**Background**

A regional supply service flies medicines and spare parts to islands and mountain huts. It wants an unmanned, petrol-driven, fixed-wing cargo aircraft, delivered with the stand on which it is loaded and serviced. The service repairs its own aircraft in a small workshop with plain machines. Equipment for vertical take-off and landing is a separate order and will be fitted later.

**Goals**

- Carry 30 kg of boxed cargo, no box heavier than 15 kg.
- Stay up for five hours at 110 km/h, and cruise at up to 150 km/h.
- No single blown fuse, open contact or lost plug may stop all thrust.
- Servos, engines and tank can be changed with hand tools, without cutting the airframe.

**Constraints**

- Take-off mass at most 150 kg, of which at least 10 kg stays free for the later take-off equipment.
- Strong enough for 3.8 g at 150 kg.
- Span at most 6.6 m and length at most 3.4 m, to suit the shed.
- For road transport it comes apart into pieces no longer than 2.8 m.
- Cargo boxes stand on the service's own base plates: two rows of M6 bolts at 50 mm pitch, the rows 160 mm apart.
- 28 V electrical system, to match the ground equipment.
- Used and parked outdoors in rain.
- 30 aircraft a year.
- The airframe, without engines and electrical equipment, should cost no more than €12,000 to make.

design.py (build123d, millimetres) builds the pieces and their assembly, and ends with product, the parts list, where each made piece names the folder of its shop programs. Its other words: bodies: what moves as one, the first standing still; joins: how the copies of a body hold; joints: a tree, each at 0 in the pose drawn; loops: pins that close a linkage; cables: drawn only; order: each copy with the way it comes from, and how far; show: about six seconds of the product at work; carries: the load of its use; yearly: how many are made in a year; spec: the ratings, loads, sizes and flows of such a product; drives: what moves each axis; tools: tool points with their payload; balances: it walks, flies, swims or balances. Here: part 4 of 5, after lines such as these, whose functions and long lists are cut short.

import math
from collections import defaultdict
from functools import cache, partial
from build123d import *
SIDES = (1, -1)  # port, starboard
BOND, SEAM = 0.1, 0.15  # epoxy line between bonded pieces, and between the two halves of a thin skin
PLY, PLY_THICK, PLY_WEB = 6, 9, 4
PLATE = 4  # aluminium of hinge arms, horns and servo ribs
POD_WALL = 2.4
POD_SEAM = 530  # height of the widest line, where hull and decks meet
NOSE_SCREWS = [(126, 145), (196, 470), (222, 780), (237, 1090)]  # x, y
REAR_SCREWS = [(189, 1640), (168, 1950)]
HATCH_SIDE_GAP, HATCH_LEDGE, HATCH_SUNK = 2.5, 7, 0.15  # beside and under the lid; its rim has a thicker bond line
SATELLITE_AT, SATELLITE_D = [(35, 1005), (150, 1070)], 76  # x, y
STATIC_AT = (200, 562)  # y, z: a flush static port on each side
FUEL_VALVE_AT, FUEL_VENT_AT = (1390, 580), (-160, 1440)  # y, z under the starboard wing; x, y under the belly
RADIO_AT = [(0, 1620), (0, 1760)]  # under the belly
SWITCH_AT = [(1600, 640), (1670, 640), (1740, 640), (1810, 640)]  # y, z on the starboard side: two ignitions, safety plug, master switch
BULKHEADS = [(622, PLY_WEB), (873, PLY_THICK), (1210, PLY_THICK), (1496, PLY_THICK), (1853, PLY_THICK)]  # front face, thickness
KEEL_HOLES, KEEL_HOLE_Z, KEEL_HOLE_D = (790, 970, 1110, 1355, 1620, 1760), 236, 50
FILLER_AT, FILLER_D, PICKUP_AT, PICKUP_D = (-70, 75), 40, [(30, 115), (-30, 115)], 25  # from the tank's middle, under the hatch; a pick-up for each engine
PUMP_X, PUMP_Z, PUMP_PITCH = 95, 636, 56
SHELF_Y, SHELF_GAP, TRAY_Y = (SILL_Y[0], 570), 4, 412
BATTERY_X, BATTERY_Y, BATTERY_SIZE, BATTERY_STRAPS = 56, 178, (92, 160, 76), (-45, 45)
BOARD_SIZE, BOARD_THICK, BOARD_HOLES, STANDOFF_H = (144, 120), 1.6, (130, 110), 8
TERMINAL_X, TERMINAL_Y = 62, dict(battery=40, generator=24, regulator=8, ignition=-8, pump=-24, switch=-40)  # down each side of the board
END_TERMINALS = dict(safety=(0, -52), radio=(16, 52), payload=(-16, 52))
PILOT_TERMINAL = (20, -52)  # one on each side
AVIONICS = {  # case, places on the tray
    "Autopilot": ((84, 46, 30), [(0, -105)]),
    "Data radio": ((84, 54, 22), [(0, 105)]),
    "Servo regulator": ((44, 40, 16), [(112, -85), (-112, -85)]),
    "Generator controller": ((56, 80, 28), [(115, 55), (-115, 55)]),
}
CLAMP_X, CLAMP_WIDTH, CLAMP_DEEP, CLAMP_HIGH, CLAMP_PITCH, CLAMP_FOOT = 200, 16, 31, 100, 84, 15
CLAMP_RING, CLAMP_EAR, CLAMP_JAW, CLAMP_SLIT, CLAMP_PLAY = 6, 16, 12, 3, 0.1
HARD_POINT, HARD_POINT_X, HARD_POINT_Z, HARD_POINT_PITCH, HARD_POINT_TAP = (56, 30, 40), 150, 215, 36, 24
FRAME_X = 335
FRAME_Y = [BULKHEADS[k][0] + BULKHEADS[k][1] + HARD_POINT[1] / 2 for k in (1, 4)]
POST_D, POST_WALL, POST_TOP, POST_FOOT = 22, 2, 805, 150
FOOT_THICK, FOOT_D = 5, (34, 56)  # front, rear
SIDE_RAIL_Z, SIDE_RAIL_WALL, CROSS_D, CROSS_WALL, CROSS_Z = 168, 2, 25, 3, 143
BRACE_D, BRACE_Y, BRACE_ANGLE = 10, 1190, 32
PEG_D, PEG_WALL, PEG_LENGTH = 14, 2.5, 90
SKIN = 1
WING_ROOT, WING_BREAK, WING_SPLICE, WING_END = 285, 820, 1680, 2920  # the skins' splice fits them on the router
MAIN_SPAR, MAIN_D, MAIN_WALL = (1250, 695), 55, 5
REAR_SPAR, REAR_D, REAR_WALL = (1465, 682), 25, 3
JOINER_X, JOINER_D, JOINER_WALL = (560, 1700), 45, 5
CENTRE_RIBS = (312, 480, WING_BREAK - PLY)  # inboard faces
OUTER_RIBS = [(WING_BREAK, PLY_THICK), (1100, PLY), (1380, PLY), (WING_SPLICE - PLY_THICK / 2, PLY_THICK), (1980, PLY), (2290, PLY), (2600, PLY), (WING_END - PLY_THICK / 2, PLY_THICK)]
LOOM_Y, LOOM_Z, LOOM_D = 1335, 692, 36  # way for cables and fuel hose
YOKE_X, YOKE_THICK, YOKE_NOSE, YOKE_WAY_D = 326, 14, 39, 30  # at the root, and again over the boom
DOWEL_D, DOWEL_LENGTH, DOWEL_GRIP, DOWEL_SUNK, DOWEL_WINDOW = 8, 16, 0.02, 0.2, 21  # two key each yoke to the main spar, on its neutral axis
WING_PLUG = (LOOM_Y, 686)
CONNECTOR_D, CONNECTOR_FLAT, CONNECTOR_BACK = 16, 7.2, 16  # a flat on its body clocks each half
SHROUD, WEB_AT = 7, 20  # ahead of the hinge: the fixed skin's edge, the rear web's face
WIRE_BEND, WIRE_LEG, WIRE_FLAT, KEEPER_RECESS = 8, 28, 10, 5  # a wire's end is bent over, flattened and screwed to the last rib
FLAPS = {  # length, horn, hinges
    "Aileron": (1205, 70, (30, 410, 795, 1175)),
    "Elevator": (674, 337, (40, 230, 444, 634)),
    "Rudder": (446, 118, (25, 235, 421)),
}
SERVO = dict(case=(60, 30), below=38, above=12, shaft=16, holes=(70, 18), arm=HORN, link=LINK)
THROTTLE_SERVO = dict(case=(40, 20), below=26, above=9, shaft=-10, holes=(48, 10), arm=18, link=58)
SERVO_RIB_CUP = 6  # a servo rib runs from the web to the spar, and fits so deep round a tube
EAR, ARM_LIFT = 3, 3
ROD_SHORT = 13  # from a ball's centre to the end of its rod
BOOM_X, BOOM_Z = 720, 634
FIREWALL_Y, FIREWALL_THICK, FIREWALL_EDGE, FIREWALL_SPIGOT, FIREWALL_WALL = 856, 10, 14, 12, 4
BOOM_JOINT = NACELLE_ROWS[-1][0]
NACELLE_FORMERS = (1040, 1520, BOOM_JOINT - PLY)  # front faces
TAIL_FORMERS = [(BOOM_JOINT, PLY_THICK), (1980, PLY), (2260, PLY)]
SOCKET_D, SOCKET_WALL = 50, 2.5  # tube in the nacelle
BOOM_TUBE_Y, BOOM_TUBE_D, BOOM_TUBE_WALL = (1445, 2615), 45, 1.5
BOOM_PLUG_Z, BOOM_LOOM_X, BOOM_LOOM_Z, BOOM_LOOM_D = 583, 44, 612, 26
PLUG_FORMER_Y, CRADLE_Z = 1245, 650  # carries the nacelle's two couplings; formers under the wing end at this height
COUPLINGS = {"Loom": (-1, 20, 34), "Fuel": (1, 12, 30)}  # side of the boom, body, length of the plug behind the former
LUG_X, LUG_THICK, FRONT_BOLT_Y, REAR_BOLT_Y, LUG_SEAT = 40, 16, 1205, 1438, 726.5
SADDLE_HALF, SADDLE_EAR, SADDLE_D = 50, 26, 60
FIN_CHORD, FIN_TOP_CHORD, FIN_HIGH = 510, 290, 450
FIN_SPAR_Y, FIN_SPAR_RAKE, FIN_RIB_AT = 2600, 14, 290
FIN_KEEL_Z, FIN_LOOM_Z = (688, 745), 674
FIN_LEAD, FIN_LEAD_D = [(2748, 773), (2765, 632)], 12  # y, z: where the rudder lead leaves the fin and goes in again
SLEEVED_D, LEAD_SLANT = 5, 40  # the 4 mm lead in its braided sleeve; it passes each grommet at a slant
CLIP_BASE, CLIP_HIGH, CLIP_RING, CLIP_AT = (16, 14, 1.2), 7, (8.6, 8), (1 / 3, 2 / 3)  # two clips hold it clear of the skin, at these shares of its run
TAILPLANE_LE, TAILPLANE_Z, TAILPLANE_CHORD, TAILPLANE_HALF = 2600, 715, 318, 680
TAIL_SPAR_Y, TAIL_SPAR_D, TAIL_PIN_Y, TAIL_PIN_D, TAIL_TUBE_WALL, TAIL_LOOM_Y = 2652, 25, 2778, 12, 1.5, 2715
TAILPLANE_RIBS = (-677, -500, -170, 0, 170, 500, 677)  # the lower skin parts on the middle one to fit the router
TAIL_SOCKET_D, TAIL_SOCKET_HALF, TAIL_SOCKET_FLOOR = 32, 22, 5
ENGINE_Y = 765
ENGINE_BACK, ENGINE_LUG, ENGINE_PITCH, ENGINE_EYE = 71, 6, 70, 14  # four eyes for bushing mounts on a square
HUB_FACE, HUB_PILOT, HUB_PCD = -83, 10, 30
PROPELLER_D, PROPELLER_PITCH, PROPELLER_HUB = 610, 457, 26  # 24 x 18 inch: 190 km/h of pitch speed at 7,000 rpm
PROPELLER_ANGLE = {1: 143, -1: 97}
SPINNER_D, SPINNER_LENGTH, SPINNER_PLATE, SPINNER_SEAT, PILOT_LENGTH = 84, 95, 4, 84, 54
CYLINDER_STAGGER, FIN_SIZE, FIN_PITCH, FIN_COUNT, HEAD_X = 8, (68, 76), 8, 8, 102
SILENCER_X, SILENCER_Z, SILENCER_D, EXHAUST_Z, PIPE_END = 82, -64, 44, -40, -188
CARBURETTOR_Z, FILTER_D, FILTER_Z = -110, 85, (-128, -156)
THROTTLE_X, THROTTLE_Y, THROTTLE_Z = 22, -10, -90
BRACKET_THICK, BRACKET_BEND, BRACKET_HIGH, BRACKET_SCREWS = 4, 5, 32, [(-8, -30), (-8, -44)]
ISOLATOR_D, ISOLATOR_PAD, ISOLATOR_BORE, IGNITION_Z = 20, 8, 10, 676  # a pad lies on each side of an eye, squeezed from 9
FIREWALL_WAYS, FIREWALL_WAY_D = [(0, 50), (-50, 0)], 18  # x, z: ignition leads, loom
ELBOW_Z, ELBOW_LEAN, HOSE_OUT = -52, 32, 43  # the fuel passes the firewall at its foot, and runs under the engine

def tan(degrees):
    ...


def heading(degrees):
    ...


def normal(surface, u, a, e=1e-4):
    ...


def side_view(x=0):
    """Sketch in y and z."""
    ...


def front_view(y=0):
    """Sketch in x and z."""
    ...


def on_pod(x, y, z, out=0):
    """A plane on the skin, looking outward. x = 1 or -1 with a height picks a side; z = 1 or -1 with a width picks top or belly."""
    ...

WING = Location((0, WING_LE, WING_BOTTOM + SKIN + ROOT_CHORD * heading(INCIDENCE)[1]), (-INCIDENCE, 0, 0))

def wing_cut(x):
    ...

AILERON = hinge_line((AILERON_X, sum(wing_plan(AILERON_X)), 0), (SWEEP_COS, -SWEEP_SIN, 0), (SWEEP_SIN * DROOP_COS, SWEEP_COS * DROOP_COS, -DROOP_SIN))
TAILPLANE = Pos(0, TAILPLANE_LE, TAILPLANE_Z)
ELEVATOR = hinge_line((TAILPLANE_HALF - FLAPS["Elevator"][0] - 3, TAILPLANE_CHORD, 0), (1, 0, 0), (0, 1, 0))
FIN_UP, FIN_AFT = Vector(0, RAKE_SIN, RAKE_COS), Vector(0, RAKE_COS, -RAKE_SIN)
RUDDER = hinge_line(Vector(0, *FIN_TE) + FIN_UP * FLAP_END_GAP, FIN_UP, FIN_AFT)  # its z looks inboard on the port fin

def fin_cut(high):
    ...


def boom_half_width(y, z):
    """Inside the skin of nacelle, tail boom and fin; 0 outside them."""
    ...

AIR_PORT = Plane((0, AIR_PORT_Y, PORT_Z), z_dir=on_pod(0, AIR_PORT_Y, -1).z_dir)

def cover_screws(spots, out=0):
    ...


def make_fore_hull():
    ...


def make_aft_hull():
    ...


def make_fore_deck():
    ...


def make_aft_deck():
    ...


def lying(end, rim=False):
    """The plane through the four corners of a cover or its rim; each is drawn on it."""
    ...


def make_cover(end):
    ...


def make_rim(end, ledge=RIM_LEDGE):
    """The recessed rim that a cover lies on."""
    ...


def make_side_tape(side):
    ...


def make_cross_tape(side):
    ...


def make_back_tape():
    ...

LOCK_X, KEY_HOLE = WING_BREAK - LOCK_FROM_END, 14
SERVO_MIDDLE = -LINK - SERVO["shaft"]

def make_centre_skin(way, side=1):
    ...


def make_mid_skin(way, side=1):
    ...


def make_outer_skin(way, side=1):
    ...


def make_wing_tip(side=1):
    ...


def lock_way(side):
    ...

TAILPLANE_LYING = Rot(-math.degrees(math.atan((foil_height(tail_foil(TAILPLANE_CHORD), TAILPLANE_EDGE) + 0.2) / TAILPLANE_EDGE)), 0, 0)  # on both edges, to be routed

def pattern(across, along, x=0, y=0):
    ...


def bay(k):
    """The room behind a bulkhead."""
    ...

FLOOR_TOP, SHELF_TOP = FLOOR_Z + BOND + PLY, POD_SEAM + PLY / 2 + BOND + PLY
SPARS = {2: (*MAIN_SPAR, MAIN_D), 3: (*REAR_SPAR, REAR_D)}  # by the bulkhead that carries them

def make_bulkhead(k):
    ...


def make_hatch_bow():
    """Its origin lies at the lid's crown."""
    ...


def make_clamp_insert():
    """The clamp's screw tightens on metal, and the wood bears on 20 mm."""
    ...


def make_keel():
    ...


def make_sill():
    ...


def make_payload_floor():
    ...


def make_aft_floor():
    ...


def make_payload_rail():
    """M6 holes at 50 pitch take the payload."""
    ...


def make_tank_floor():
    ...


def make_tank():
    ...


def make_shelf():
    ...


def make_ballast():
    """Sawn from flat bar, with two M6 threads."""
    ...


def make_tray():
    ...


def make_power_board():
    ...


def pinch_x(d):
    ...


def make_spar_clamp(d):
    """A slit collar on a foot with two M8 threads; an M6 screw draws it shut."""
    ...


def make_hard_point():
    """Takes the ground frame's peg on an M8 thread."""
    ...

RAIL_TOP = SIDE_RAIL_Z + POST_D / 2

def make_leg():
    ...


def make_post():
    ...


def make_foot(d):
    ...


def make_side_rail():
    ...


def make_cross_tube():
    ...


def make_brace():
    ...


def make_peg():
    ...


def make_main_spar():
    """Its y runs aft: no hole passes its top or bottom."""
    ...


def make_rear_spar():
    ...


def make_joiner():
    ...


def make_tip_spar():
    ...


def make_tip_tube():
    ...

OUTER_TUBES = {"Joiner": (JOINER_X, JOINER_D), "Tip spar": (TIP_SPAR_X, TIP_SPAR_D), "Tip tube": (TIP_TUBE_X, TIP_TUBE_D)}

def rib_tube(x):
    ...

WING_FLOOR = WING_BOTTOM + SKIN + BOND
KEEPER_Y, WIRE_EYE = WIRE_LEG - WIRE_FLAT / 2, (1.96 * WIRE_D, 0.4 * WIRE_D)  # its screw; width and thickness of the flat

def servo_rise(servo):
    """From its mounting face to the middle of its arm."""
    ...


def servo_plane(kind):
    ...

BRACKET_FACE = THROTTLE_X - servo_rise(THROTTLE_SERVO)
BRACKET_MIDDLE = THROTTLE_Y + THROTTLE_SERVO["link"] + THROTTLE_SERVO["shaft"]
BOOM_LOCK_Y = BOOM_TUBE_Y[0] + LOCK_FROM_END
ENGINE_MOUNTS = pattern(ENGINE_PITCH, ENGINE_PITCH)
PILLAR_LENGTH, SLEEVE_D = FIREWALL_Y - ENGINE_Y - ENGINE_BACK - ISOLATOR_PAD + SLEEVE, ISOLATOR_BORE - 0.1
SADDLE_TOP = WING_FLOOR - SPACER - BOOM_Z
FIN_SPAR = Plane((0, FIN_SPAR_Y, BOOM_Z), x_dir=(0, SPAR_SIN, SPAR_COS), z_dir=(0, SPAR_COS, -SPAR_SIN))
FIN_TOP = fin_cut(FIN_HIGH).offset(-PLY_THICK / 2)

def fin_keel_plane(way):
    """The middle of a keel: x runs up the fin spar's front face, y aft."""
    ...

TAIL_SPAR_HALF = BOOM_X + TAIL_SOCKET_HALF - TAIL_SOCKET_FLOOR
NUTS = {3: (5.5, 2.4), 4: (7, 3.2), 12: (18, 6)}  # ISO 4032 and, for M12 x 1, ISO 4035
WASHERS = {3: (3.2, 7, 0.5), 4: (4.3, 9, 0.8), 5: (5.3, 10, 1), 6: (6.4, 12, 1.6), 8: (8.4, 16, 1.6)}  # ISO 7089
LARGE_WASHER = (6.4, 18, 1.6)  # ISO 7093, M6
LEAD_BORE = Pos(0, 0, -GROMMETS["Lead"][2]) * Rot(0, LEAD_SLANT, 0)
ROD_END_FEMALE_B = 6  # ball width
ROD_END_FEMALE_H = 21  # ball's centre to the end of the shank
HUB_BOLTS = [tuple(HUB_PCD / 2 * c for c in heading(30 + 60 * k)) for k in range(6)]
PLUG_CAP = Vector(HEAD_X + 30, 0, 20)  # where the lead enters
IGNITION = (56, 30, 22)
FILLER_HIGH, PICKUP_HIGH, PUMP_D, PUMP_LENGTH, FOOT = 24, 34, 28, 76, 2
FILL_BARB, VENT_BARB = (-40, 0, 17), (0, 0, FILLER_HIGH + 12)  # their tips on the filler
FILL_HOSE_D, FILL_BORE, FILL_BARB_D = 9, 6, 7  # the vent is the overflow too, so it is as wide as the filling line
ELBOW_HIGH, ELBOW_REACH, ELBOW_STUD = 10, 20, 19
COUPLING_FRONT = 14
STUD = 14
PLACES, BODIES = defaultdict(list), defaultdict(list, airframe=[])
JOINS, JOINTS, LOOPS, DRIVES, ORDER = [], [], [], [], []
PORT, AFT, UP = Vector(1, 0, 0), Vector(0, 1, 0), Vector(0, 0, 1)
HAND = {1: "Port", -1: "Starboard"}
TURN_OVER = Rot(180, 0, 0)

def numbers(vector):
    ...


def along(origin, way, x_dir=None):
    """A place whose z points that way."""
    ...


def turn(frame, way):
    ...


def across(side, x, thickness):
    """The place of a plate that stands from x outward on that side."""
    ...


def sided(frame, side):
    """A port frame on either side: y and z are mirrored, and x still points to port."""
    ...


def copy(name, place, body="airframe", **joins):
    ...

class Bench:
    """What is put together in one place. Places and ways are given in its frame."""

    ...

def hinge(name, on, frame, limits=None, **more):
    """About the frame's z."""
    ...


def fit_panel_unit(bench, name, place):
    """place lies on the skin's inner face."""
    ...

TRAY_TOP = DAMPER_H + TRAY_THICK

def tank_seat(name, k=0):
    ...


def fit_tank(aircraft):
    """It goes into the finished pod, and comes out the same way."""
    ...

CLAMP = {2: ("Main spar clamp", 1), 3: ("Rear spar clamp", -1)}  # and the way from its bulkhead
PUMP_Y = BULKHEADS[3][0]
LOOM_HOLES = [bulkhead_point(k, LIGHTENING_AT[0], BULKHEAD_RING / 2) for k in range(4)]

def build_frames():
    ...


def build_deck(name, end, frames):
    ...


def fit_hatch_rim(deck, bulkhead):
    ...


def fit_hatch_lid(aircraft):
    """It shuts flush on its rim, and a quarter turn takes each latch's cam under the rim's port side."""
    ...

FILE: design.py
def build_pod():
    bench = Bench("pod")
    frames, bulkheads, sills = build_frames()
    bench.put("Fore hull", Location(), glue=["Keel-1", "Keel-2", *bulkheads[:3], *sills])
    bench.put("Aft hull", Location(), AFT * 50, glue=["Keel-1", "Keel-2", *bulkheads[2:], *sills])
    fit_panel_unit(bench, "Air data port", AIR_PORT)
    for x, y in RADIO_AT:
        fit_panel_unit(bench, "Radio aerial", on_pod(x, y, -1))
    fit_panel_unit(bench, "Fuel vent", on_pod(*FUEL_VENT_AT, -1))
    bench.take(frames, UP * 400)
    deck = build_deck("Fore deck", "Nose", bulkheads[:3] + sills)
    for side in SIDES:
        fit_panel_unit(deck, "Static port", on_pod(side, *STATIC_AT))
    bench.take(deck, UP * 400)
    deck = build_deck("Aft deck", "Rear", bulkheads[2:] + sills)
    fit_hatch_rim(deck, bulkheads[3])
    fit_panel_unit(deck, "Fuel valve", on_pod(-1, *FUEL_VALVE_AT))
    for name, (y, z) in zip(("Ignition switch", "Ignition switch", "Safety plug", "Master switch"), SWITCH_AT):
        fit_panel_unit(deck, name, on_pod(-1, y, z))
    bench.take(deck, UP * 400)
    return bench

def build_ground_frame():
    bench, legs, posts = Bench("ground frame"), {}, {}
    for end, y in zip(("Front", "Rear"), FRAME_Y):
        half = Bench(f"{end} trestle", Pos(0, y))
        cross = half.put("Cross tube", Pos(0, 0, CROSS_Z))
        half.put("Peg", [Pos(side * HARD_POINT_X, 0, HARD_POINT_Z - PEG_LENGTH) for side in SIDES], UP * 60, weld=cross)
        for side in SIDES:
            legs[end, side] = half.put("Leg", Pos(side * FRAME_X, 0, FOOT_THICK), PORT * side * 40, weld=cross)
            half.put(f"{end} foot", Pos(side * FRAME_X, 0), PORT * side * 60, weld=legs[end, side])
            posts[end, side] = half.put("Post", Pos(side * FRAME_X, 0, POST_FOOT), UP * 100, weld=legs[end, side])
        if end == "Front":
            bench.take(half)
            rails = {side: bench.put("Side rail", Pos(side * FRAME_X, sum(FRAME_Y) / 2, SIDE_RAIL_Z) * Rot(0, 0, 90), AFT * 40, weld=legs[end, side]) for side in SIDES}
        else:
            bench.take(half, AFT * 60)
    rise_cos, rise_sin = heading(BRACE_ANGLE)
    for side in SIDES:
        JOINS.append([*rails[side], *legs["Rear", side], "weld"])
        bench.put("Brace", along((side * FRAME_X, BRACE_Y, RAIL_TOP), (0, rise_cos, rise_sin), (0, -rise_sin, rise_cos)), PORT * side * 40, weld=rails[side] + posts["Rear", side])
    for (end, side), post in posts.items():
        bench.put("Post plug", Pos(side * FRAME_X, FRAME_Y[end == "Rear"], POST_TOP), UP * 30, press=post)
    return bench


def fit_spars(bench):
    spars = []
    for k, name in zip(SPARS, ("Main spar", "Rear spar")):
        y, z, d = SPARS[k]
        clamp, way = CLAMP[k]
        spars += bench.put(name, along((-WING_BREAK, y, z), PORT, -UP), PORT * 1200, clamp=[f"{clamp}-1", f"{clamp}-2"])
        bench.drive("Screw M6x25", [Pos(side * CLAMP_X, y + way * pinch_x(d), z + CLAMP_JAW) for side in SIDES], 220)
    return spars


def fit_covers(bench):
    bedded = Pos(0, 0, BOND / 2)  # dry, on the paint of its rim
    cover = Bench("nose cover", bedded)
    cover.put("Nose cover", lying("Nose"))
    for x, y in SATELLITE_AT:
        fit_panel_unit(cover, "Satellite antenna", on_pod(x, y, 1))
    bench.take(cover, UP * 300)
    bench.put("Rear cover", bedded * lying("Rear"), UP * 150)
    for place in cover_screws(NOSE_SCREWS + REAR_SCREWS, POD_WALL + BOND / 2):
        bench.drive("Cover screw", [bedded * place.location], 40)
    for side in SIDES:
        bench.put(f"{HAND[side]} side tape", Location(), Vector(side * 30, 0, 10), glue=["Fore deck-1", "Aft deck-1"])
        bench.put(f"{HAND[side]} cross tape", Location(), Vector(side * 30, 0, 10), glue=["Fore deck-1"])
    bench.put("Back tape", Location(), UP * 200, glue=["Aft deck-1"])


# Control surfaces. Each has a frame on its hinge; its servo arm and horn point to -z, and hand is the way that it runs along x


def fit_servo(bench, name, frame, hand, x, servo, prefix=""):
    """The servo, its arm on a hinge of its own, and four screws; x is the plane of arm and horn."""
    face = frame * along((hand * (x - servo_rise(servo)), -servo["link"], 0), PORT * hand, AFT)
    arm = frame * along((hand * x, -servo["link"], 0), PORT * hand, -UP)
    parts = [copy(f"{prefix}servo".capitalize(), bench.frame * face), copy(f"{prefix}servo arm".capitalize(), bench.frame * arm, f"{name} servo")]
    bench.step(parts, turn(face, UP * 60))
    bench.drive("Screw M3x8" if servo is SERVO else "Screw M3x6", [face * Pos(u, v, EAR) for u, v in pattern(*servo["holes"], -servo["shaft"])], 30)
    hinge(f"{name} servo", "airframe", bench.frame * frame * along((hand * x, -servo["link"], 0), PORT))
    return parts


def fit_link(bench, name, frame, hand, x, servo, rod):
    """Arm and horn are equally long, and the link as long as their shafts are apart."""
    ball = x + PLATE / 2 + WASHERS[3][2]  # a washer keeps the rod end's shank off the arm
    link, body = Bench(f"{name} link", bench.frame * frame * Pos(hand * (ball + ROD_END_FEMALE_B / 2), 0, -servo["arm"]), f"{name} link"), {0: name, -servo["link"]: f"{name} servo"}
    link.put(rod, along((0, -ROD_SHORT, 0), AFT))
    for y, way in zip(body, SIDES):
        link.drive("Nut M3", [along((0, y - way * (ROD_END_FEMALE_H + NUTS[3][1]), 0), AFT * way, UP)], 20)
        eye = link.frame * along((0, y, 0), AFT * way, UP)
        link.step([copy("Rod end", eye, link.body), copy("Rod end ball", eye, body[y])], AFT * way * 20)
    bench.take(link, turn(frame, PORT * hand * 24), turn(frame, UP * -100))
    for y, way in zip(body, SIDES):
        head = frame * along((hand * (ball + ROD_END_FEMALE_B), y, -servo["arm"]), PORT * hand)
        washer = head * Pos(0, 0, -ROD_END_FEMALE_B) * TURN_OVER
        for kind, place in (("Washer M3", washer), ("Lock nut M3", washer * Pos(0, 0, WASHERS[3][2] + PLATE))):
            bench.put(kind, place, turn(frame, UP * -9), turn(frame, AFT * way * 60), body=body[y])
        bench.drive("Link screw", [head], 18, body[y])
    hinge(link.body, f"{name} servo", link.frame * along((0, -servo["link"], 0), PORT))
    LOOPS.append({"between": [link.body, name], "at": numbers(link.frame.position), "axis": numbers(turn(link.frame, PORT))})


def fit_hinge_arms(bench, frame, hand, kind, web):
    arms = [frame * across(hand, x - PLATE / 2, PLATE) for x in FLAPS[kind][2]]
    for place in arms:
        arm = bench.put("Hinge arm", place, turn(frame, AFT * -40), glue=web)
        bench.put("Hinge bush", place, turn(frame, PORT * 12), press=arm)


def build_servo_rib(name, kind, frame, hand, bonds):
    bench = Bench(f"{name} servo rib", frame)
    horn = FLAPS[kind][1]
    rib = bench.put(f"{kind} servo rib", across(hand, horn - servo_rise(SERVO) - PLATE, PLATE), glue=bonds)
    parts = fit_servo(bench, name, Location(), hand, horn, SERVO)
    DRIVES.append({"joint": name, "by": parts, "rated": 3, "peak": 6, "speed": 460})
    return bench, rib


OFF_THE_SPAR = Vector(0, SERVO_RIB_CUP + 1, 1)  # a servo rib slides along the lower skin onto its tube


def hang_surface(bench, name, kind, frame, hand, limits):
    length, horn, hinges = FLAPS[kind]
    surface, seat = Bench(name, bench.frame * frame, name), length - KEEPER_RECESS
    skin = {1: f"Left {kind.lower()} skin", -1: f"Right {kind.lower()} skin"}
    skins = surface.put(skin[-hand], Rot(0, 180, 0))
    beside = [x + PLATE / 2 + 0.5 if x < length / 2 else x - PLATE / 2 - 0.5 - PLY_WEB for x in hinges]
    ribs = surface.put("Flap rib", [across(hand, x, PLY_WEB) for x in (0, *beside)], UP * 30, glue=skins)  # lined up on a waxed wire
    ribs += surface.put("Keeper rib", across(hand, seat - PLATE, PLATE), UP * 30, glue=skins)
    ribs += surface.put("Horn", across(hand, horn - PLATE / 2, PLATE), UP * 60, glue=skins)
    skins += surface.put(skin[hand], Location(), UP * 30, glue=ribs + skins)
    surface.lay("wound", f"{kind} wrap", Rot(0, 180 * (hand < 0), 0), glue=skins)
    bench.take(surface, turn(frame, AFT * 60))
    wire = frame * along((0, 0, 0), PORT * hand, AFT)
    bench.drive(f"{kind} wire", [wire], length + 60, name)
    bench.drive("Screw M3x6", [wire * Pos(KEEPER_Y, 0, seat + WIRE_EYE[1])], 30, name)
    hinge(name, "airframe", surface.frame * along((hand * length / 2, 0, 0), PORT), limits)
    fit_link(bench, name, frame, hand, horn, SERVO, "Link rod")


# Wing
WING_UP, WING_AFT = turn(WING, UP), turn(WING, AFT)


def fit_yoke(bench, side, x, spars):
    out, inner = PORT * side, YOKE_NOSE - DOWEL_SUNK - DOWEL_LENGTH
    yoke = bench.put("Yoke", across(side, x - YOKE_THICK / 2, YOKE_THICK) * Pos(MAIN_SPAR), out * (WING_BREAK - x + 20), glue=spars)
    for way, moves in ((-AFT, [AFT * -30]), (AFT, [AFT * (DOWEL_SUNK + (DOWEL_LENGTH + DOWEL_WINDOW) / 2), out * 20])):
        bench.put("Dowel", along(Vector(side * x, *MAIN_SPAR) + way * inner, way), *moves, press=yoke + spars[:1])
    bench.drive("Yoke bush", [along((side * (x + YOKE_THICK / 2), LOOM_Y, LOOM_Z), out)], 20, snap=yoke)
    return yoke


def fit_lugs(bench, side, x, spars):
    lugs = []
    for name, at, spar, bolt_y, d in zip(("Front lug", "Rear lug"), (MAIN_SPAR, REAR_SPAR), spars, (FRONT_BOLT_Y, REAR_BOLT_Y), (8, 6)):
        lugs += bench.put(name, across(side, x - LUG_THICK / 2, LUG_THICK) * Pos(at), PORT * side * (WING_BREAK - x + 20), glue=[spar])
        bench.drive(f"Washer M{d}", [Pos(side * x, bolt_y, WING_FLOOR) * TURN_OVER], 20, glue=lugs[-1:])
    return lugs


def fit_centre_wing(bench, side, spars):
    """Ribs and fittings are bonded to the bare spars one by one, root first; the skins close them in last."""
    out = PORT * side

    def rib(name, x):
        return bench.put(name, WING * across(side, x, PLY), out * (WING_BREAK - x + 20), glue=spars)

    ribs, fittings = rib("Centre rib", CENTRE_RIBS[0]), fit_yoke(bench, side, YOKE_X, spars)
    ribs += rib("Centre rib", CENTRE_RIBS[1])
    fittings += fit_lugs(bench, side, BOOM_X - LUG_X, spars) + fit_yoke(bench, side, BOOM_X, spars) + fit_lugs(bench, side, BOOM_X + LUG_X, spars)
    ribs += rib("Centre end rib", CENTRE_RIBS[2])
    bench.put("Socket", along((side * WING_BREAK, *WING_PLUG), out, WING_UP), out * -20, UP * 80, glue=ribs[-1:])
    bench.put("Pin bush", along((side * WING_BREAK, *REAR_SPAR), -out, -UP), out * 50, glue=spars[1:])
    skins = bench.put(f"{HAND[side]} lower centre skin", WING, out * 0.7 - WING_UP * 3, out * 40, WING_UP * -60, glue=ribs + fittings)
    foam = bench.lay("poured", f"{HAND[side]} centre core", WING, glue=skins + spars)
    skins += bench.put(f"{HAND[side]} upper centre skin", WING, WING_UP * 80, glue=skins + ribs + foam)
    bench.put(f"{HAND[side]} centre seam", WING, WING_AFT * -30, glue=skins)


def build_outer_wing(side):
    name, out = f"{HAND[side].lower()} aileron", PORT * side
    bench, ladder, web = Bench(f"{HAND[side]} wing"), Bench(f"{HAND[side]} wing spar"), Bench(f"{name} web")
    frame = sided(WING * AILERON, side)
    lower = [bench.put(f"{HAND[side]} lower mid skin", WING)[0], bench.put(f"{HAND[side]} lower outer skin", WING, out * 50)[0]]
    ribs, tubes = [], []
    for piece, ((start, end), _) in OUTER_TUBES.items():
        tubes += ladder.put(piece, along((side * start, *MAIN_SPAR), out), *[out * 150] * len(tubes[-1:]), glue=tubes[-1:])
        for k, (x, thickness) in enumerate(OUTER_RIBS):
            if rib_tube(x) == piece:
                skins = lower[:1] if k < 3 else lower if k == 3 else lower[1:]
                ribs += ladder.put(f"Wing rib {'ABCDEFG'[k]}", WING * across(side, x, thickness), out * (end - x + 20), glue=tubes[-1:] + skins)
    ladder.put("Joiner plug", along((side * JOINER_X[0], *MAIN_SPAR), -out), out * -50, glue=tubes[:1])
    ladder.put("Shear pin", along((side * WING_BREAK, *REAR_SPAR), out, -UP), out * 50, glue=ribs[:1])
    ladder.put("Plug", along((side * WING_BREAK, *WING_PLUG), -out, WING_UP), out * 40, glue=ribs[:1])
    bench.take(ladder, WING_UP * 80)
    ribs += bench.put("Wing rib H", WING * across(side, *OUTER_RIBS[-1]), WING_UP * 80, glue=lower[1:])
    drive, mount = build_servo_rib(name, "Aileron", frame, side, lower[1:] + tubes[1:2])
    bench.take(drive, turn(frame, OFF_THE_SPAR), turn(frame, UP * 80))
    rear = web.put("Aileron web", frame * along((0, -WEB_AT - (side < 0) * PLY_WEB, 0), AFT * -side, out), glue=lower[1:] + mount)
    fit_hinge_arms(web, frame, side, "Aileron", rear)
    bench.take(web, turn(frame, UP * 60))
    foam = bench.lay("poured", f"{HAND[side]} outer core", WING, glue=lower + tubes)
    upper = bench.put(f"{HAND[side]} upper mid skin", WING, WING_UP * 80, glue=lower[:1] + ribs[:4] + foam)
    upper += bench.put(f"{HAND[side]} upper outer skin", WING, WING_UP * 80, glue=lower[1:] + ribs[3:] + rear + mount + foam)
    bench.put(f"{HAND[side]} outer seam", WING, WING_AFT * -30, glue=lower + upper)
    bench.put(f"{HAND[side]} aileron patch", WING, turn(frame, UP * -40), glue=lower[1:])
    hang_surface(bench, name, "Aileron", frame, side, [-15, 20])
    bench.put(f"{HAND[side]} wing tip", sided(WING * wing_cut(WING_END).location, side) * Rot(0, 0, 0 if side > 0 else 180), out * 40, glue=ribs[-1:] + upper[1:])
    return bench


# Booms and tail


ELBOW_WAY = -Vector(heading(ELBOW_LEAN)[0], 0, heading(ELBOW_LEAN)[1])


def build_nacelle(side):
    bench, core = (Bench(f"{HAND[side]} {name}", Pos(side * BOOM_X, 0)) for name in ("nacelle", "nacelle core"))
    skin = bench.put("Right nacelle half", Location())
    socket = core.put("Socket tube", along((0, FIREWALL_Y, BOOM_Z), AFT, lock_way(side)))
    formers = core.put("Firewall", along((0, FIREWALL_Y, BOOM_Z), AFT, PORT), AFT * -60, glue=socket + skin)
    core.drive("Cable bush", [along((x, FIREWALL_Y, BOOM_Z + z), -AFT) for x, z in FIREWALL_WAYS], 20, snap=formers[:1])
    core.drive("Bolt M6x55", [along((x, FIREWALL_Y + FIREWALL_THICK, BOOM_Z + z), AFT) for x, z in ENGINE_MOUNTS], 70)
    core.drive("Fuel elbow", [along((0, FIREWALL_Y, BOOM_Z + ELBOW_Z), -AFT, ELBOW_WAY)], 30)
    core.drive("Nut M12", [along((0, FIREWALL_Y + FIREWALL_THICK, BOOM_Z + ELBOW_Z), AFT)], 40)

    def slide_on(name, y, thickness, z=0, bonds=()):
        return core.put(name, front_view(y + thickness).location * Pos(0, z), AFT * (BOOM_JOINT - y + 20), glue=[*socket, *bonds])

    formers += slide_on("Nacelle former A", NACELLE_FORMERS[0], PLY, bonds=skin)
    slide_on("Front saddle", FRONT_BOLT_Y - LUG_THICK / 2, LUG_THICK, BOOM_Z)
    formers += slide_on("Plug former", PLUG_FORMER_Y, PLY, bonds=skin)
    for kind, (way, _, _) in COUPLINGS.items():
        core.drive(f"{kind} coupling", [along((way * BOOM_LOOM_X, PLUG_FORMER_Y + PLY, BOOM_LOOM_Z), AFT)], 30, glue=formers[-1:])
    slide_on("Rear saddle", REAR_BOLT_Y - LUG_THICK / 2, LUG_THICK, BOOM_Z)
    for name, y in zip("BC", NACELLE_FORMERS[1:]):
        formers += slide_on(f"Nacelle former {name}", y, PLY, bonds=skin)
    core.put("Ignition module", front_view(NACELLE_FORMERS[0] - BOND).location * Pos(0, IGNITION_Z), UP * 60, glue=formers[1:2])
    core.put("Socket", along((0, BOOM_JOINT, BOOM_PLUG_Z), AFT, UP), AFT * -20, UP * -40, glue=formers[-1:])
    bench.take(core, PORT * 100)
    skin += bench.put("Left nacelle half", Location(), PORT * 100, glue=skin + formers)
    for end in ("Front", "Rear"):
        bench.put(f"{end} nacelle seam", Location(), UP * -30, glue=skin)
    bench.put("Module patch", Location(), UP * 40, glue=skin)
    return bench, skin


def on_boom(side, y, z):
    return Vector(side * boom_half_width(y, z), y, z)


def on_lead_run(side, share):
    """A place on the fin's outer skin, so far from the upper to the lower grommet; its x points down the run."""
    (top, foot), surface = map(Vector, FIN_LEAD), partial(on_boom, side)
    y, z, _ = top + (foot - top) * share
    outward, down = normal(surface, y, z, FIN_LEAD_D / 2) * side, Vector(0, *tuple(foot - top)[:2])
    return along(surface(y, z) + outward * SKIN, outward, outward.cross(down).cross(outward))


def lead_grommets(side):
    return on_lead_run(side, 0), on_lead_run(side, 1) * Rot(0, 0, 180)


def lead_clips(side):
    return [on_lead_run(side, share) * Pos(0, 0, BOND) for share in CLIP_AT]


def build_tail_boom(side):
    name, inboard = f"{HAND[side].lower()} rudder", PORT * -side
    bench, core, web, keel = (Bench(f"{HAND[side]} {part}", Pos(side * BOOM_X, 0)) for part in ("tail boom", "tail core", "rudder web", "fin keels"))
    frame, hand = (RUDDER * Rot(0, 180, 0), -1) if side > 0 else (RUDDER, 1)
    skin = bench.put(f"{HAND[side]} outer tail half", Location())
    for place in lead_grommets(side):
        bench.drive("Lead grommet", [place], 20, snap=skin)
    bench.drive("Lead clip", lead_clips(side), 20, glue=skin)
    boom = core.put("Boom tube", along((0, BOOM_TUBE_Y[0], BOOM_Z), AFT, lock_way(side)))
    core.put("Boom plug", along((0, BOOM_TUBE_Y[0], BOOM_Z), -AFT, lock_way(side)), AFT * -50, glue=boom)  # clocked by a waxed screw through the tube's hole
    inside = []
    for k, (y, thickness) in enumerate(TAIL_FORMERS):
        inside += core.put(f"Tail former {'ABC'[k]}", front_view(y + thickness).location, AFT * (BOOM_TUBE_Y[1] - y + 20), glue=boom + skin)
    core.put("Plug", along((0, BOOM_JOINT, BOOM_PLUG_Z), -AFT, UP), AFT * 40, glue=inside[:1])
    spar = core.put("Fin spar", FIN_SPAR.location, AFT * 50, glue=boom + skin)
    socket, boards = keel.put("Tail socket", along((-side * TAIL_SOCKET_HALF, TAIL_SPAR_Y, TAILPLANE_Z), -inboard)), []
    for way in SIDES:
        boards += keel.put("Fin keel", fin_keel_plane(way).offset(-PLY_THICK / 2).location, PORT * way * 30, glue=socket + spar)
    core.take(keel, FIN_SPAR.z_dir * 40)
    bench.take(core, inboard * 100)
    rear = web.put("Rudder web", RUDDER * front_view(-WEB_AT).location, glue=skin + boards)
    fit_hinge_arms(web, frame, hand, "Rudder", rear)
    bench.take(web, inboard * 60)
    inside += bench.put("Fin rib", fin_cut(FIN_RIB_AT).location, inboard * 60, glue=skin + rear)
    inside += bench.put("Fin top rib", FIN_TOP.location, inboard * 60, glue=skin + rear)
    drive, mount = build_servo_rib(name, "Rudder", bench.frame * frame, hand, skin + spar + rear)
    bench.take(drive, inboard * 80)
    skin += bench.put(f"{HAND[side]} inner tail half", Location(), inboard * 100, glue=skin + inside + spar + rear + mount)
    bench.put("Boom seam", Location(), UP * -30, glue=skin)
    bench.put("Fin seam", Location(), (UP - AFT) * 30, glue=skin)
    bench.put(f"{HAND[side]} rudder patch", Location(), inboard * 40, glue=skin[1:])
    hang_surface(bench, name, "Rudder", frame, hand, [-25, 25])
    bench.put("Fin cap", fin_cut(FIN_HIGH).location, FIN_UP * 40, glue=inside[-1:] + skin)
    return bench


def build_tailplane():
    bench, core, web = (Bench(name, TAILPLANE) for name in ("tailplane", "tailplane core", "elevator web"))
    names, frames = {side: f"{HAND[side].lower()} elevator" for side in SIDES}, {side: sided(ELEVATOR, side) for side in SIDES}
    under = Rot(0, 180, 0) * TAILPLANE_LYING.inverse()
    halves = {1: bench.put("Port lower tailplane skin", under), -1: bench.put("Starboard lower tailplane skin", under, PORT * -50)}
    skin = halves[1] + halves[-1]
    tubes = core.put("Tailplane spar", along((-TAIL_SPAR_HALF, TAIL_SPAR_Y - TAILPLANE_LE, 0), PORT))
    for side in SIDES:
        core.put("Spar plug", along((side * TAIL_SPAR_HALF, TAIL_SPAR_Y - TAILPLANE_LE, 0), PORT * -side), PORT * side * 50, glue=tubes)
    ribs = []
    for x in sorted(TAILPLANE_RIBS, key=abs):
        ribs += core.put("Tailplane rib", side_view(x - PLY / 2).location, PORT * (math.copysign(TAIL_SPAR_HALF + 20, x) - x), glue=tubes + (halves[math.copysign(1, x)] if x else skin))
    bench.take(core, UP * 60)
    mounts = []
    for side in SIDES:
        drive, mount = build_servo_rib(names[side], "Elevator", TAILPLANE * frames[side], side, halves[side] + tubes)
        bench.take(drive, OFF_THE_SPAR, UP * 80)
        mounts += mount
    rear = web.put("Elevator web", front_view(ELEVATOR.position.Y - WEB_AT).location, glue=skin + ribs + mounts)
    for side in SIDES:
        fit_hinge_arms(web, frames[side], side, "Elevator", rear)
    bench.take(web, UP * 60)
    bench.put("Tailplane pin", along((-BOOM_X, TAIL_PIN_Y - TAILPLANE_LE, 0), PORT), PORT * 1450, glue=ribs + mounts)
    skin += bench.put("Upper tailplane skin", Location(), UP * 60, glue=skin + ribs + rear + mounts)
    bench.put("Tailplane seam", Location(), AFT * -30, glue=skin)
    for side in SIDES:
        bench.put(f"{HAND[side]} elevator patch", Location(), UP * -40, glue=halves[side])
        hang_surface(bench, names[side], "Elevator", frames[side], side, [-25, 25])
    for side, rib in zip(SIDES, ribs[::-1]):
        bench.put(f"{HAND[side]} root fairing", Pos(side * TAILPLANE_HALF, 0), PORT * side * 80, glue=[rib])
    return bench


def build_tail():
    bench = Bench("tail")
    bench.take(build_tailplane())
    for side in SIDES:
        bench.take(build_tail_boom(side), PORT * side * 120)
        bench.drive("Screw M6x20", [along((side * (BOOM_X + TAIL_SOCKET_HALF), TAIL_SPAR_Y, TAILPLANE_Z), PORT * side)], 50)
    return bench


def fit_power_plant(aircraft, side):
    name = HAND[side].lower()
    bench = Bench(f"{name} engine", Pos(side * BOOM_X, ENGINE_Y, BOOM_Z))
    hub = bench.frame * along((0, HUB_FACE, 0), -AFT, (heading(PROPELLER_ANGLE[side])[0], 0, heading(PROPELLER_ANGLE[side])[1]))
    throttle = Pos(0, THROTTLE_Y, THROTTLE_Z) * Rot(0, 0, 180)
    unit = [copy("Engine", bench.frame), copy("Crank hub", hub, f"{name} propeller"), copy("Air filter", bench.frame * Pos(0, THROTTLE_Y, CARBURETTOR_Z))]
    unit += [copy("Silencer", bench.frame * Pos(way * SILENCER_X, 0, EXHAUST_Z)) for way in SIDES]
    bench.step(unit + [copy("Throttle lever", bench.frame * along((THROTTLE_X, THROTTLE_Y, THROTTLE_Z), PORT, -UP), f"{name} throttle")])
    hinge(f"{name} propeller", "airframe", hub)
    hinge(f"{name} throttle", "airframe", bench.frame * throttle * along((-THROTTLE_X, 0, 0), PORT), [-37.5, 37.5])
    bracket = Bench(f"{name} throttle bracket", bench.frame)
    bracket.put("Throttle bracket", Location())
    servo = fit_servo(bracket, f"{name} throttle", throttle, -1, THROTTLE_X, THROTTLE_SERVO, "throttle ")
    bench.take(bracket, AFT * 5, UP * -10, AFT * 80)
    bench.drive("Bracket screw", [along((x, ENGINE_BACK + BRACKET_THICK, z), AFT) for x, z in BRACKET_SCREWS], 30)
    fit_link(bench, f"{name} throttle", throttle, -1, THROTTLE_X, THROTTLE_SERVO, "Throttle rod")
    DRIVES.append({"joint": f"{name} propeller", "by": unit[:2], "rated": 11, "peak": 13, "speed": 42000})
    DRIVES.append({"joint": f"{name} throttle", "by": servo, "rated": 0.5, "peak": 1, "speed": 400})
    for x, z in ENGINE_MOUNTS:
        bench.put("Mount pad", along((x, ENGINE_BACK, z), AFT), AFT * 20, press=unit[:1])
        bench.put("Mount pad", along((x, ENGINE_BACK - ENGINE_LUG, z), -AFT), AFT * -4, UP * math.copysign(40, z), press=unit[:1])
    mounts = [along((side * BOOM_X + x, FIREWALL_Y - PILLAR_LENGTH, BOOM_Z + z), -AFT) for x, z in ENGINE_MOUNTS]
    aircraft.put("Engine pillar", [mount * TURN_OVER for mount in mounts], AFT * -60)
    aircraft.take(bench, AFT * -120)
    for mount, (_, z) in zip(mounts, ENGINE_MOUNTS):
        for piece, place, travel in (("Large washer", mount, 11.5), ("Lock nut M6", mount * Pos(0, 0, LARGE_WASHER[2]), 10)):
            aircraft.put(piece, place, AFT * -travel, UP * math.copysign(30, z))
    spin = partial(aircraft.drive, body=f"{name} propeller")
    spin("Spinner plate", [hub], 80)
    spin("Propeller", [hub * Pos(0, 0, SPINNER_PLATE)], 80)
    spin("Propeller washer", [hub * Pos(0, 0, SPINNER_PLATE + PROPELLER_HUB)], 80)
    spin("Screw M5x45", [hub * Pos(x, y, 2 * SPINNER_PLATE + PROPELLER_HUB) for x, y in HUB_BOLTS], 80)
    spin("Spinner", [hub * Pos(0, 0, SPINNER_PLATE)], 80)
    spin("Screw M5x45", [hub * Pos(0, 0, SPINNER_SEAT)], 80)


def build_aircraft():
    bench = Bench("aircraft")
    bench.take(build_ground_frame())
    bench.take(build_pod(), UP * 750)
    bench.drive("Screw M8x110", [Pos(side * HARD_POINT_X, y, HARD_POINT_Z - PEG_LENGTH) * TURN_OVER for side in SIDES for y in FRAME_Y], 112)
    spars = fit_spars(bench)
    fit_tank(bench)
    for side in SIDES:
        feet = [side * BOOM_X + way * LUG_X for way in SIDES]
        fit_centre_wing(bench, side, spars)
        nacelle, skins = build_nacelle(side)
        bench.take(nacelle, PORT * side * 200)
        bench.drive("Screw M8x80", [Pos(x, FRONT_BOLT_Y, LUG_SEAT) for x in feet], 100)
        bench.drive("Screw M6x40", [Pos(x, REAR_BOLT_Y, BOOM_Z + SADDLE_TOP - SADDLE_EAR) * TURN_OVER for x in feet], 140)
        bench.put("Hand patch", nacelle.frame, UP * -60, glue=skins)  # the wing's loom and hose are drawn down and plugged in first
    bench.take(build_tail(), AFT * 280)
    for side in SIDES:
        bench.drive("Screw M6x16", [along(Vector(side * BOOM_X, BOOM_LOCK_Y, BOOM_Z) + lock_way(side) * SOCKET_D / 2, lock_way(side))], 110)
        bench.take(build_outer_wing(side), PORT * side * 290)
        bench.drive("Screw M6x16", [Pos(side * LOCK_X, REAR_SPAR[0], REAR_SPAR[1] - REAR_D / 2) * TURN_OVER], 60)
        fit_power_plant(bench, side)
    fit_covers(bench)
    fit_hatch_lid(bench)
    ORDER.extend(bench.steps)


build_aircraft()


# ---------------------------------------------------------------- cables and hoses

BLACK, RED, ORANGE, CLEAR_HOSE = "black rubber", "#a02018 plastic", "#c86414 plastic", "#d8c878 plastic"
TRAY_Z = SHELF_TOP + TRAY_TOP
HOP_Z, VENT_LOOP_Z, SPARE_Z = 630, 760, 380  # over the tray; top of the tank's vent; foot of the spare lead that lets the nose cover be laid aside
LANE, BUNDLE, RISER_X = 8.5, 7.4, 232  # spread of the loom in the wing, and along the pod's side; where it rises to the wing root
SLOTS = ["aileron", "throttle", "tail", "pump", "ignition", "satellite", "aerial", "switch", "master", "odd"]  # round the generator's cable
TERMINALS = {"autopilot": PILOT_TERMINAL, **END_TERMINALS, **{name: (TERMINAL_X, y) for name, y in TERMINAL_Y.items()}}


def lead(d, finish, *corners, bend=4):
    """Straight runs between rounded corners."""
    points = [Vector(corner) for corner in corners]
    runs = [b - a for a, b in zip(points, points[1:])]
    room = [run.length * (0.49 if 0 < k < len(runs) - 1 else 0.9) for k, run in enumerate(runs)]
    marks = [(points[0], runs[0])]
    for k, (point, before, after) in enumerate(zip(points[1:], runs, runs[1:])):
        back = min(bend * d * tan(before.get_angle(after) / 2) + 3, *room[k : k + 2])
        marks += [(point - before.normalized() * back, before), (point + after.normalized() * back, after)]
    return {"d": d, "finish": finish, "through": [["airframe", numbers(point), numbers(way.normalized())] for point, way in [*marks, (points[-1], runs[-1])]]}


def terminal(name, side=1):
    x, y = TERMINALS[name]
    return Vector(side * x, TRAY_Y + y, TRAY_Z + STANDOFF_H + BOARD_THICK + 10)

def on_case(name, side=1, dx=0, dy=0):
    (_, _, high), places = AVIONICS[name]
    return Vector(side * (places[0][0] + dx), TRAY_Y + places[0][1] + dy, TRAY_Z + high)


def above(point, z):
    return Vector(point.X, point.Y, z)


def hop(start, end, z=HOP_Z):
    return start, above(start, z), above(end, z), end


def stud_end(place, more=0):
    return place.origin + place.z_dir * (POD_WALL - STUD - more)


def lane(k, x):
    return Vector(x, LOOM_Y + LANE * heading(60 * k)[0], LOOM_Z + LANE * heading(60 * k)[1])


def trunk(start, side, slot=None, last=2):
    """From the electrics through the wall, and along the pod's side until it has passed a bulkhead."""
    k = SLOTS.index(slot) if slot else 0
    dx, dz = (BUNDLE * c * bool(slot) for c in heading(360 * k / len(SLOTS)))

    def hole(n, dy=0):
        return Vector(side * (LOOM_HOLES[n].X + dx), BULKHEADS[n][0] + dy, LOOM_HOLES[n].Y + dz)

    high, gather = HOP_Z + 20 + 2 * dz, hole(0, -115) - PORT * side * 30
    return start, above(start, high), above(gather, high), hole(0, -45), hole(0, 40), *(hole(n) for n in range(1, last)), hole(last, -20), hole(last, 45)


def to_switch(start, side, slot, at):
    """The port side's leads cross behind the aft hold's front wall."""
    place, y = on_pod(-1, *at), bay(3)[0] + 10 * SLOTS.index(slot)
    over = [(RISER_X, y, HOP_Z + 30), (60 - RISER_X, y, HOP_Z + 30)] if side > 0 else []
    return lead(3, BLACK, *trunk(start, side, slot, 3), *over, stud_end(place, 50 + 20 * (side > 0)), stud_end(place))


def side_leads(side):
    boom, engine, inboard = Vector(side * BOOM_X, 0), Vector(side * BOOM_X, ENGINE_Y, BOOM_Z), -side

    def in_boom(*points):
        return [boom + Vector(point) for point in points]

    def on_engine(*points):
        return [engine + Vector(point) for point in points]

    def to_wing(start, slot, k):
        riser = lane(k, side * (RISER_X + 3 * (k - 3)))
        return *trunk(start, side, slot), above(riser, LOOM_HOLES[2].Y + 15), riser

    def drop(kind, k, dx=0, dz=0):
        """Down from the wing into the nacelle, to the back of a coupling."""
        way, _, length = COUPLINGS[kind]
        top = lane(k, boom.X + way * BOOM_LOOM_X + side * dx)
        return top, above(top, BOOM_LOOM_Z + dz), (top.X, PLUG_FORMER_Y + PLY + length, BOOM_LOOM_Z + dz)

    def onward(kind, dx=0, dz=0, to=985):
        """From the front of a coupling."""
        return in_boom(*((COUPLINGS[kind][0] * BOOM_LOOM_X + dx, y, BOOM_LOOM_Z + dz) for y in (PLUG_FORMER_Y + PLY - COUPLING_FRONT, to)))

    def to_tail(x):
        return in_boom((x, BOOM_JOINT + CONNECTOR_BACK, BOOM_PLUG_Z), (x, 1740, BOOM_PLUG_Z), (40 + x, 1800, BOOM_PLUG_Z + 20), (40 + x, 1870, BOOM_Z + 20), (x, 1930, FIN_LOOM_Z), (x, 2640, FIN_LOOM_Z))

    def past_fin(grommet, clip):
        """From inside the fin through a grommet, to the height of the clips."""
        bore, eye = Plane(grommet * LEAD_BORE), (clip * Pos(0, 0, CLIP_HIGH)).position
        return in_boom(*(bore.origin + bore.z_dir * (x - bore.origin.X) / bore.z_dir.X for x in (inboard * SLEEVED_D, eye.X)))

    regulator, generator, pilot = (partial(on_case, name, side) for name in ("Servo regulator", "Generator controller", "Autopilot"))
    (_, top_way), (way_x, _) = FIREWALL_WAYS
    inside, outside = FIREWALL_Y - ENGINE_Y + 55, FIREWALL_Y - ENGINE_Y - 13  # of the firewall
    module_y, (lead_in, lead_out) = NACELLE_FORMERS[0] - IGNITION[1], map(past_fin, lead_grommets(side), lead_clips(side))
    spigot_y, draw = PUMP_Y - FOOT - PUMP_D / 2 - 4, tank_seat("Pick-up", side < 0) + Vector(side * PICKUP_D, 0, PICKUP_HIGH / 2)
    inlet, outlet = (Vector(side * (PUMP_X + way * PUMP_LENGTH / 2), spigot_y, PUMP_Z + way * side * 8) for way in (-1, 1))
    elbow = Vector(0, FIREWALL_Y - ENGINE_Y - ELBOW_HIGH / 2 - 1, ELBOW_Z)
    aileron = Plane(WING * servo_plane("Aileron").offset(PLATE - SERVO["below"]).location).intersect(Axis((0, *WING_PLUG), PORT))
    rudder = (RUDDER * Pos(FLAPS["Rudder"][1] - servo_rise(SERVO) - SERVO["below"], SERVO_MIDDLE)).position
    elevator_x = ELEVATOR.position.X + FLAPS["Elevator"][1] - ARM_LIFT - PLATE / 2
    satellite, aerial, static = on_pod(*SATELLITE_AT[side > 0], 1), on_pod(*RADIO_AT[side > 0], -1), on_pod(side, *STATIC_AT)
    keel_hole, spare = above(stud_end(aerial, 50), KEEL_HOLE_Z), [(side * (RISER_X + 8), y, z) for y, z in ((1010, 590), (1010, SPARE_Z), (1130, SPARE_Z), (1130, 730))]
    cells, sense = Vector(side * BATTERY_X, BATTERY_Y + 70, SHELF_TOP + BATTERY_SIZE[2]), pilot(AVIONICS["Autopilot"][0][0] / 2, -15) - UP * 9
    leads = [
        lead(7, RED, *hop(cells, terminal("battery", side), HOP_Z + 45)),
        lead(7, RED, *hop(generator(14, -25), terminal("generator", side), HOP_Z - 5)),
        lead(3, BLACK, *hop(pilot(22, -4), generator(-4, -32), HOP_Z + 5)),
        lead(3, RED, *hop(terminal("ignition", side), generator(-18, -32), HOP_Z - 20)),
        lead(4, RED, *hop(terminal("regulator", side), regulator(14, 12), HOP_Z - 12)),
        lead(3, BLACK, *hop(pilot(34, -12), regulator(-14, -12), HOP_Z - 12)),
        lead(4, BLACK, *hop(terminal("autopilot", side), pilot(12, 14), HOP_Z - 15)),
        lead(4, CLEAR_HOSE, stud_end(static), stud_end(static, 35), sense + PORT * side * 85, sense),
        to_switch(cells + PORT * side * 18, side, "master", SWITCH_AT[3]),
        to_switch(terminal("switch", side), side, "switch", SWITCH_AT[side < 0]),
        lead(3, BLACK, *trunk(pilot(12, -8), side, "satellite", 1), *spare, above(stud_end(satellite, 40), 800), stud_end(satellite)),
        lead(3, BLACK, *trunk(on_case("Data radio", side, 30, 14), side, "aerial", 3), (side * 250, keel_hole.Y - 20, POD_SEAM), keel_hole + PORT * side * 215, keel_hole, stud_end(aerial)),
        lead(3, RED, *trunk(terminal("pump", side), side, "pump"), (side * 255, PUMP_Y - 80, PUMP_Z - 28), (side * PUMP_X, PUMP_Y - 72, PUMP_Z), (side * PUMP_X, PUMP_Y - FOOT - PUMP_D, PUMP_Z)),
        lead(7, CLEAR_HOSE, draw, draw + PORT * side * 45, draw + Vector(side * 45, 55), (side * 10, spigot_y - 55, inlet.Z), (side * 10, spigot_y, inlet.Z), inlet),
        lead(7, CLEAR_HOSE, outlet, outlet + PORT * side * 45, (side * 170, draw.Y + 50, PUMP_Z + 20), lane(2, side * 165), *drop("Fuel", 2, 3)),
        lead(7, ORANGE, *to_wing(generator(10, 20), None, 4), *drop("Loom", 4, 4, 3)),
        lead(3, BLACK, *to_wing(regulator(0, 0), "throttle", 3), *drop("Loom", 3, -3, 4)),
        lead(4, RED, *to_wing(terminal("ignition", side), "ignition", 5), *drop("Loom", 5, 3, -4)),
        lead(5, BLACK, *to_wing(regulator(14, -12), "tail", 1), *drop("Loom", 1, -3, -3)),
        lead(4, BLACK, *to_wing(regulator(-14, 12), "aileron", 0), lane(0, side * (BOOM_X + 22)), (side * (BOOM_X + 68), *WING_PLUG), (side * (WING_BREAK - CONNECTOR_BACK), *WING_PLUG)),
        lead(7, CLEAR_HOSE, *onward("Fuel", to=1010), *in_boom((0, FIREWALL_Y + 70, BOOM_Z + ELBOW_Z), (0, FIREWALL_Y + ELBOW_STUD, BOOM_Z + ELBOW_Z))),
        lead(7, ORANGE, *on_engine(elbow + ELBOW_WAY * ELBOW_REACH, elbow + ELBOW_WAY * HOSE_OUT, elbow + ELBOW_WAY * HOSE_OUT - AFT * 45, (-10, THROTTLE_Y + 18, -71))),
        lead(7, ORANGE, *onward("Loom", 0, 4), *on_engine((way_x, inside, 3), (way_x - 2, 72, 3), (-35, 52, 3))),
        lead(3, BLACK, *onward("Loom", -6, -1), *on_engine((way_x, inside, -5), (way_x, outside, -5), (way_x - 2, outside, -62), (way_x + 10, BRACKET_MIDDLE, THROTTLE_Z), (BRACKET_FACE - THROTTLE_SERVO["below"], BRACKET_MIDDLE, THROTTLE_Z))),
        lead(4, RED, *onward("Loom", 6, -1), *in_boom((-22, 975, IGNITION_Z), (-22, module_y, IGNITION_Z))),
        lead(3, BLACK, *in_boom((0, module_y, IGNITION_Z - 4)), *on_engine((0, inside, top_way - 5), (0, 25, top_way - 5), (0, -52, 34), (0, -61, 19))),
        lead(5, BLACK, *onward("Loom", 0, -5, 1140), *in_boom((0, 1140, BOOM_PLUG_Z), (0, BOOM_JOINT - CONNECTOR_BACK, BOOM_PLUG_Z))),
        lead(4, BLACK, (side * (WING_BREAK + CONNECTOR_BACK), *WING_PLUG), (side * aileron.X, *WING_PLUG)),
        lead(4, BLACK, *to_tail(inboard * 2.5), *in_boom((inboard * 2.5, TAIL_LOOM_Y - 20, FIN_LOOM_Z), (0, TAIL_LOOM_Y, TAILPLANE_Z)), (side * elevator_x, TAIL_LOOM_Y, TAILPLANE_Z)),
        lead(SLEEVED_D, BLACK, *to_tail(side * 2.5), *lead_out, *reversed(lead_in), *in_boom(rudder), bend=2.5),
    ]
    for way in SIDES:
        cap = Vector(way * (PLUG_CAP.X - 6), way * CYLINDER_STAGGER + 10, PLUG_CAP.Z - 2)
        leads.append(lead(5, BLACK, *in_boom((way * 8, module_y, IGNITION_Z + 3)), *on_engine((way * 4, inside, top_way + 2), (way * 4, 48, top_way + 2), (way * 60, 46, top_way + 4), (cap.X, 58, cap.Z + 6), cap)))
    return leads


def pod_leads():
    sender, pitot = tank_seat("Pick-up") + UP * PICKUP_HIGH, on_case("Autopilot", 1, 0, -AVIONICS["Autopilot"][0][1] / 2) - UP * 15
    valve, vent, fill, breather = on_pod(-1, *FUEL_VALVE_AT), on_pod(*FUEL_VENT_AT, -1), *(tank_seat("Filler") + Vector(barb) for barb in (FILL_BARB, VENT_BARB))
    return [
        lead(4, RED, *hop(terminal("radio"), on_case("Data radio", 1, 16, -10), HOP_Z - 15)),
        lead(3, BLACK, *hop(on_case("Autopilot", 1, -26, 16), on_case("Data radio", 1, -26, -10), HOP_Z - 5)),
        to_switch(terminal("safety"), -1, "odd", SWITCH_AT[2]),
        lead(3, BLACK, *trunk(on_case("Autopilot", 1, 0, -10), 1, "odd"), (RISER_X - 20, LOOM_Y - 30, HOP_Z - 10), above(sender, sender.Z + 25), sender),
        lead(5, CLEAR_HOSE, stud_end(AIR_PORT), stud_end(AIR_PORT, 30), (0, SHELF_Y[0] + 5, pitot.Z), pitot),  # all three air hoses rise to their sensors
        lead(FILL_HOSE_D, CLEAR_HOSE, stud_end(valve), stud_end(valve, 45), fill - PORT * 85 + AFT * 25, fill - PORT * 45, fill),
        lead(FILL_HOSE_D, CLEAR_HOSE, *hop(breather, stud_end(vent, 60), VENT_LOOP_Z), stud_end(vent)),
    ]


if __name__ == "__main__":
    assembly = Compound(children=[
        *[place * make_fore_hull() for place in PLACES["Fore hull"]],  # Fore hull
        *[place * make_aft_hull() for place in PLACES["Aft hull"]],  # Aft hull
        *[place * make_fore_deck() for place in PLACES["Fore deck"]],  # Fore deck
        *[place * make_aft_deck() for place in PLACES["Aft deck"]],  # Aft deck
        *[place * make_cover("Nose") for place in PLACES["Nose cover"]],  # Nose cover
        *[place * make_cover("Rear") for place in PLACES["Rear cover"]],  # Rear cover
        *[place * make_rim("Nose") for place in PLACES["Nose rim"]],  # Nose rim
        *[place * make_rim("Rear") for place in PLACES["Rear rim"]],  # Rear rim
        *[place * make_cover("Hatch") for place in PLACES["Hatch lid"]],  # Hatch lid
        *[place * make_rim("Hatch", HATCH_LEDGE) for place in PLACES["Hatch rim"]],  # Hatch rim
        *[place * make_hatch_bow() for place in PLACES["Hatch bow"]],  # Hatch bow
        *[place * make_back_tape() for place in PLACES["Back tape"]],  # Back tape
        *[place * make_side_tape(1) for place in PLACES["Port side tape"]],  # Port side tape
        *[place * make_cross_tape(1) for place in PLACES["Port cross tape"]],  # Port cross tape
        *[place * make_side_tape(-1) for place in PLACES["Starboard side tape"]],  # Starboard side tape
        *[place * make_cross_tape(-1) for place in PLACES["Starboard cross tape"]],  # Starboard cross tape
        *[place * make_bulkhead(0) for place in PLACES["Bulkhead A"]],  # Bulkhead A
        *[place * make_bulkhead(1) for place in PLACES["Bulkhead B"]],  # Bulkhead B
        *[place * make_bulkhead(2) for place in PLACES["Bulkhead C"]],  # Bulkhead C
        *[place * make_bulkhead(3) for place in PLACES["Bulkhead D"]],  # Bulkhead D
        *[place * make_bulkhead(4) for place in PLACES["Bulkhead E"]],  # Bulkhead E
        *[place * make_keel() for place in PLACES["Keel"]],  # Keel
        *[place * make_sill() for place in PLACES["Sill"]],  # Sill
        *[place * make_payload_floor() for place in PLACES["Payload floor"]],  # Payload floor
        *[place * make_aft_floor() for place in PLACES["Aft floor"]],  # Aft floor
        *[place * make_payload_rail() for place in PLACES["Payload rail"]],  # Payload rail
        *[place * make_tank_floor() for place in PLACES["Tank floor"]],  # Tank floor
        *[place * make_tank() for place in PLACES["Tank"]],  # Tank
        *[place * make_shelf() for place in PLACES["Shelf"]],  # Shelf
        *[place * make_ballast() for place in PLACES["Ballast"]],  # Ballast
        *[place * make_tray() for place in PLACES["Tray"]],  # Tray
        *[place * make_power_board() for place in PLACES["Power board"]],  # Power board
        *[place * make_hard_point() for place in PLACES["Hard point"]],  # Hard point
        *[place * make_clamp_insert() for place in PLACES["Clamp insert"]],  # Clamp insert
        *[place * make_spar_clamp(MAIN_D) for place in PLACES["Main spar clamp"]],  # Main spar clamp
        *[place * make_spar_clamp(REAR_D) for place in PLACES["Rear spar clamp"]],  # Rear spar clamp
        *[place * make_leg() for place in PLACES["Leg"]],  # Leg
        *[place * make_post() for place in PLACES["Post"]],  # Post
        *[place * make_side_rail() for place in PLACES["Side rail"]],  # Side rail
        *[place * make_cross_tube() for place in PLACES["Cross tube"]],  # Cross tube
        *[place * make_brace() for place in PLACES["Brace"]],  # Brace
        *[place * make_peg() for place in PLACES["Peg"]],  # Peg
        *[place * make_foot(FOOT_D[0]) for place in PLACES["Front foot"]],  # Front foot
        *[place * make_foot(FOOT_D[1]) for place in PLACES["Rear foot"]],  # Rear foot
        *[place * make_centre_skin(1, 1) for place in PLACES["Port upper centre skin"]],  # Port upper centre skin
        *[place * make_centre_skin(-1, 1) for place in PLACES["Port lower centre skin"]],  # Port lower centre skin
        *[place * make_mid_skin(1, 1) for place in PLACES["Port upper mid skin"]],  # Port upper mid skin
        *[place * make_mid_skin(-1, 1) for place in PLACES["Port lower mid skin"]],  # Port lower mid skin
        *[place * make_outer_skin(1, 1) for place in PLACES["Port upper outer skin"]],  # Port upper outer skin
        *[place * make_outer_skin(-1, 1) for place in PLACES["Port lower outer skin"]],  # Port lower outer skin
        *[place * make_wing_tip(1) for place in PLACES["Port wing tip"]],  # Port wing tip
        *[place * make_centre_skin(1, -1) for place in PLACES["Starboard upper centre skin"]],  # Starboard upper centre skin
        *[place * make_centre_skin(-1, -1) for place in PLACES["Starboard lower centre skin"]],  # Starboard lower centre skin
        *[place * make_mid_skin(1, -1) for place in PLACES["Starboard upper mid skin"]],  # Starboard upper mid skin
        *[place * make_mid_skin(-1, -1) for place in PLACES["Starboard lower mid skin"]],  # Starboard lower mid skin
        *[place * make_outer_skin(1, -1) for place in PLACES["Starboard upper outer skin"]],  # Starboard upper outer skin
        *[place * make_outer_skin(-1, -1) for place in PLACES["Starboard lower outer skin"]],  # Starboard lower outer skin
        *[place * make_wing_tip(-1) for place in PLACES["Starboard wing tip"]],  # Starboard wing tip
        *[place * make_main_spar() for place in PLACES["Main spar"]],  # Main spar
        *[place * make_rear_spar() for place in PLACES["Rear spar"]],  # Rear spar
        *[place * make_joiner() for place in PLACES["Joiner"]],  # Joiner
        *[place * make_tip_spar() for place in PLACES["Tip spar"]],  # Tip spar
        *[place * make_tip_tube() for place in PLACES["Tip tube"]],  # Tip tube
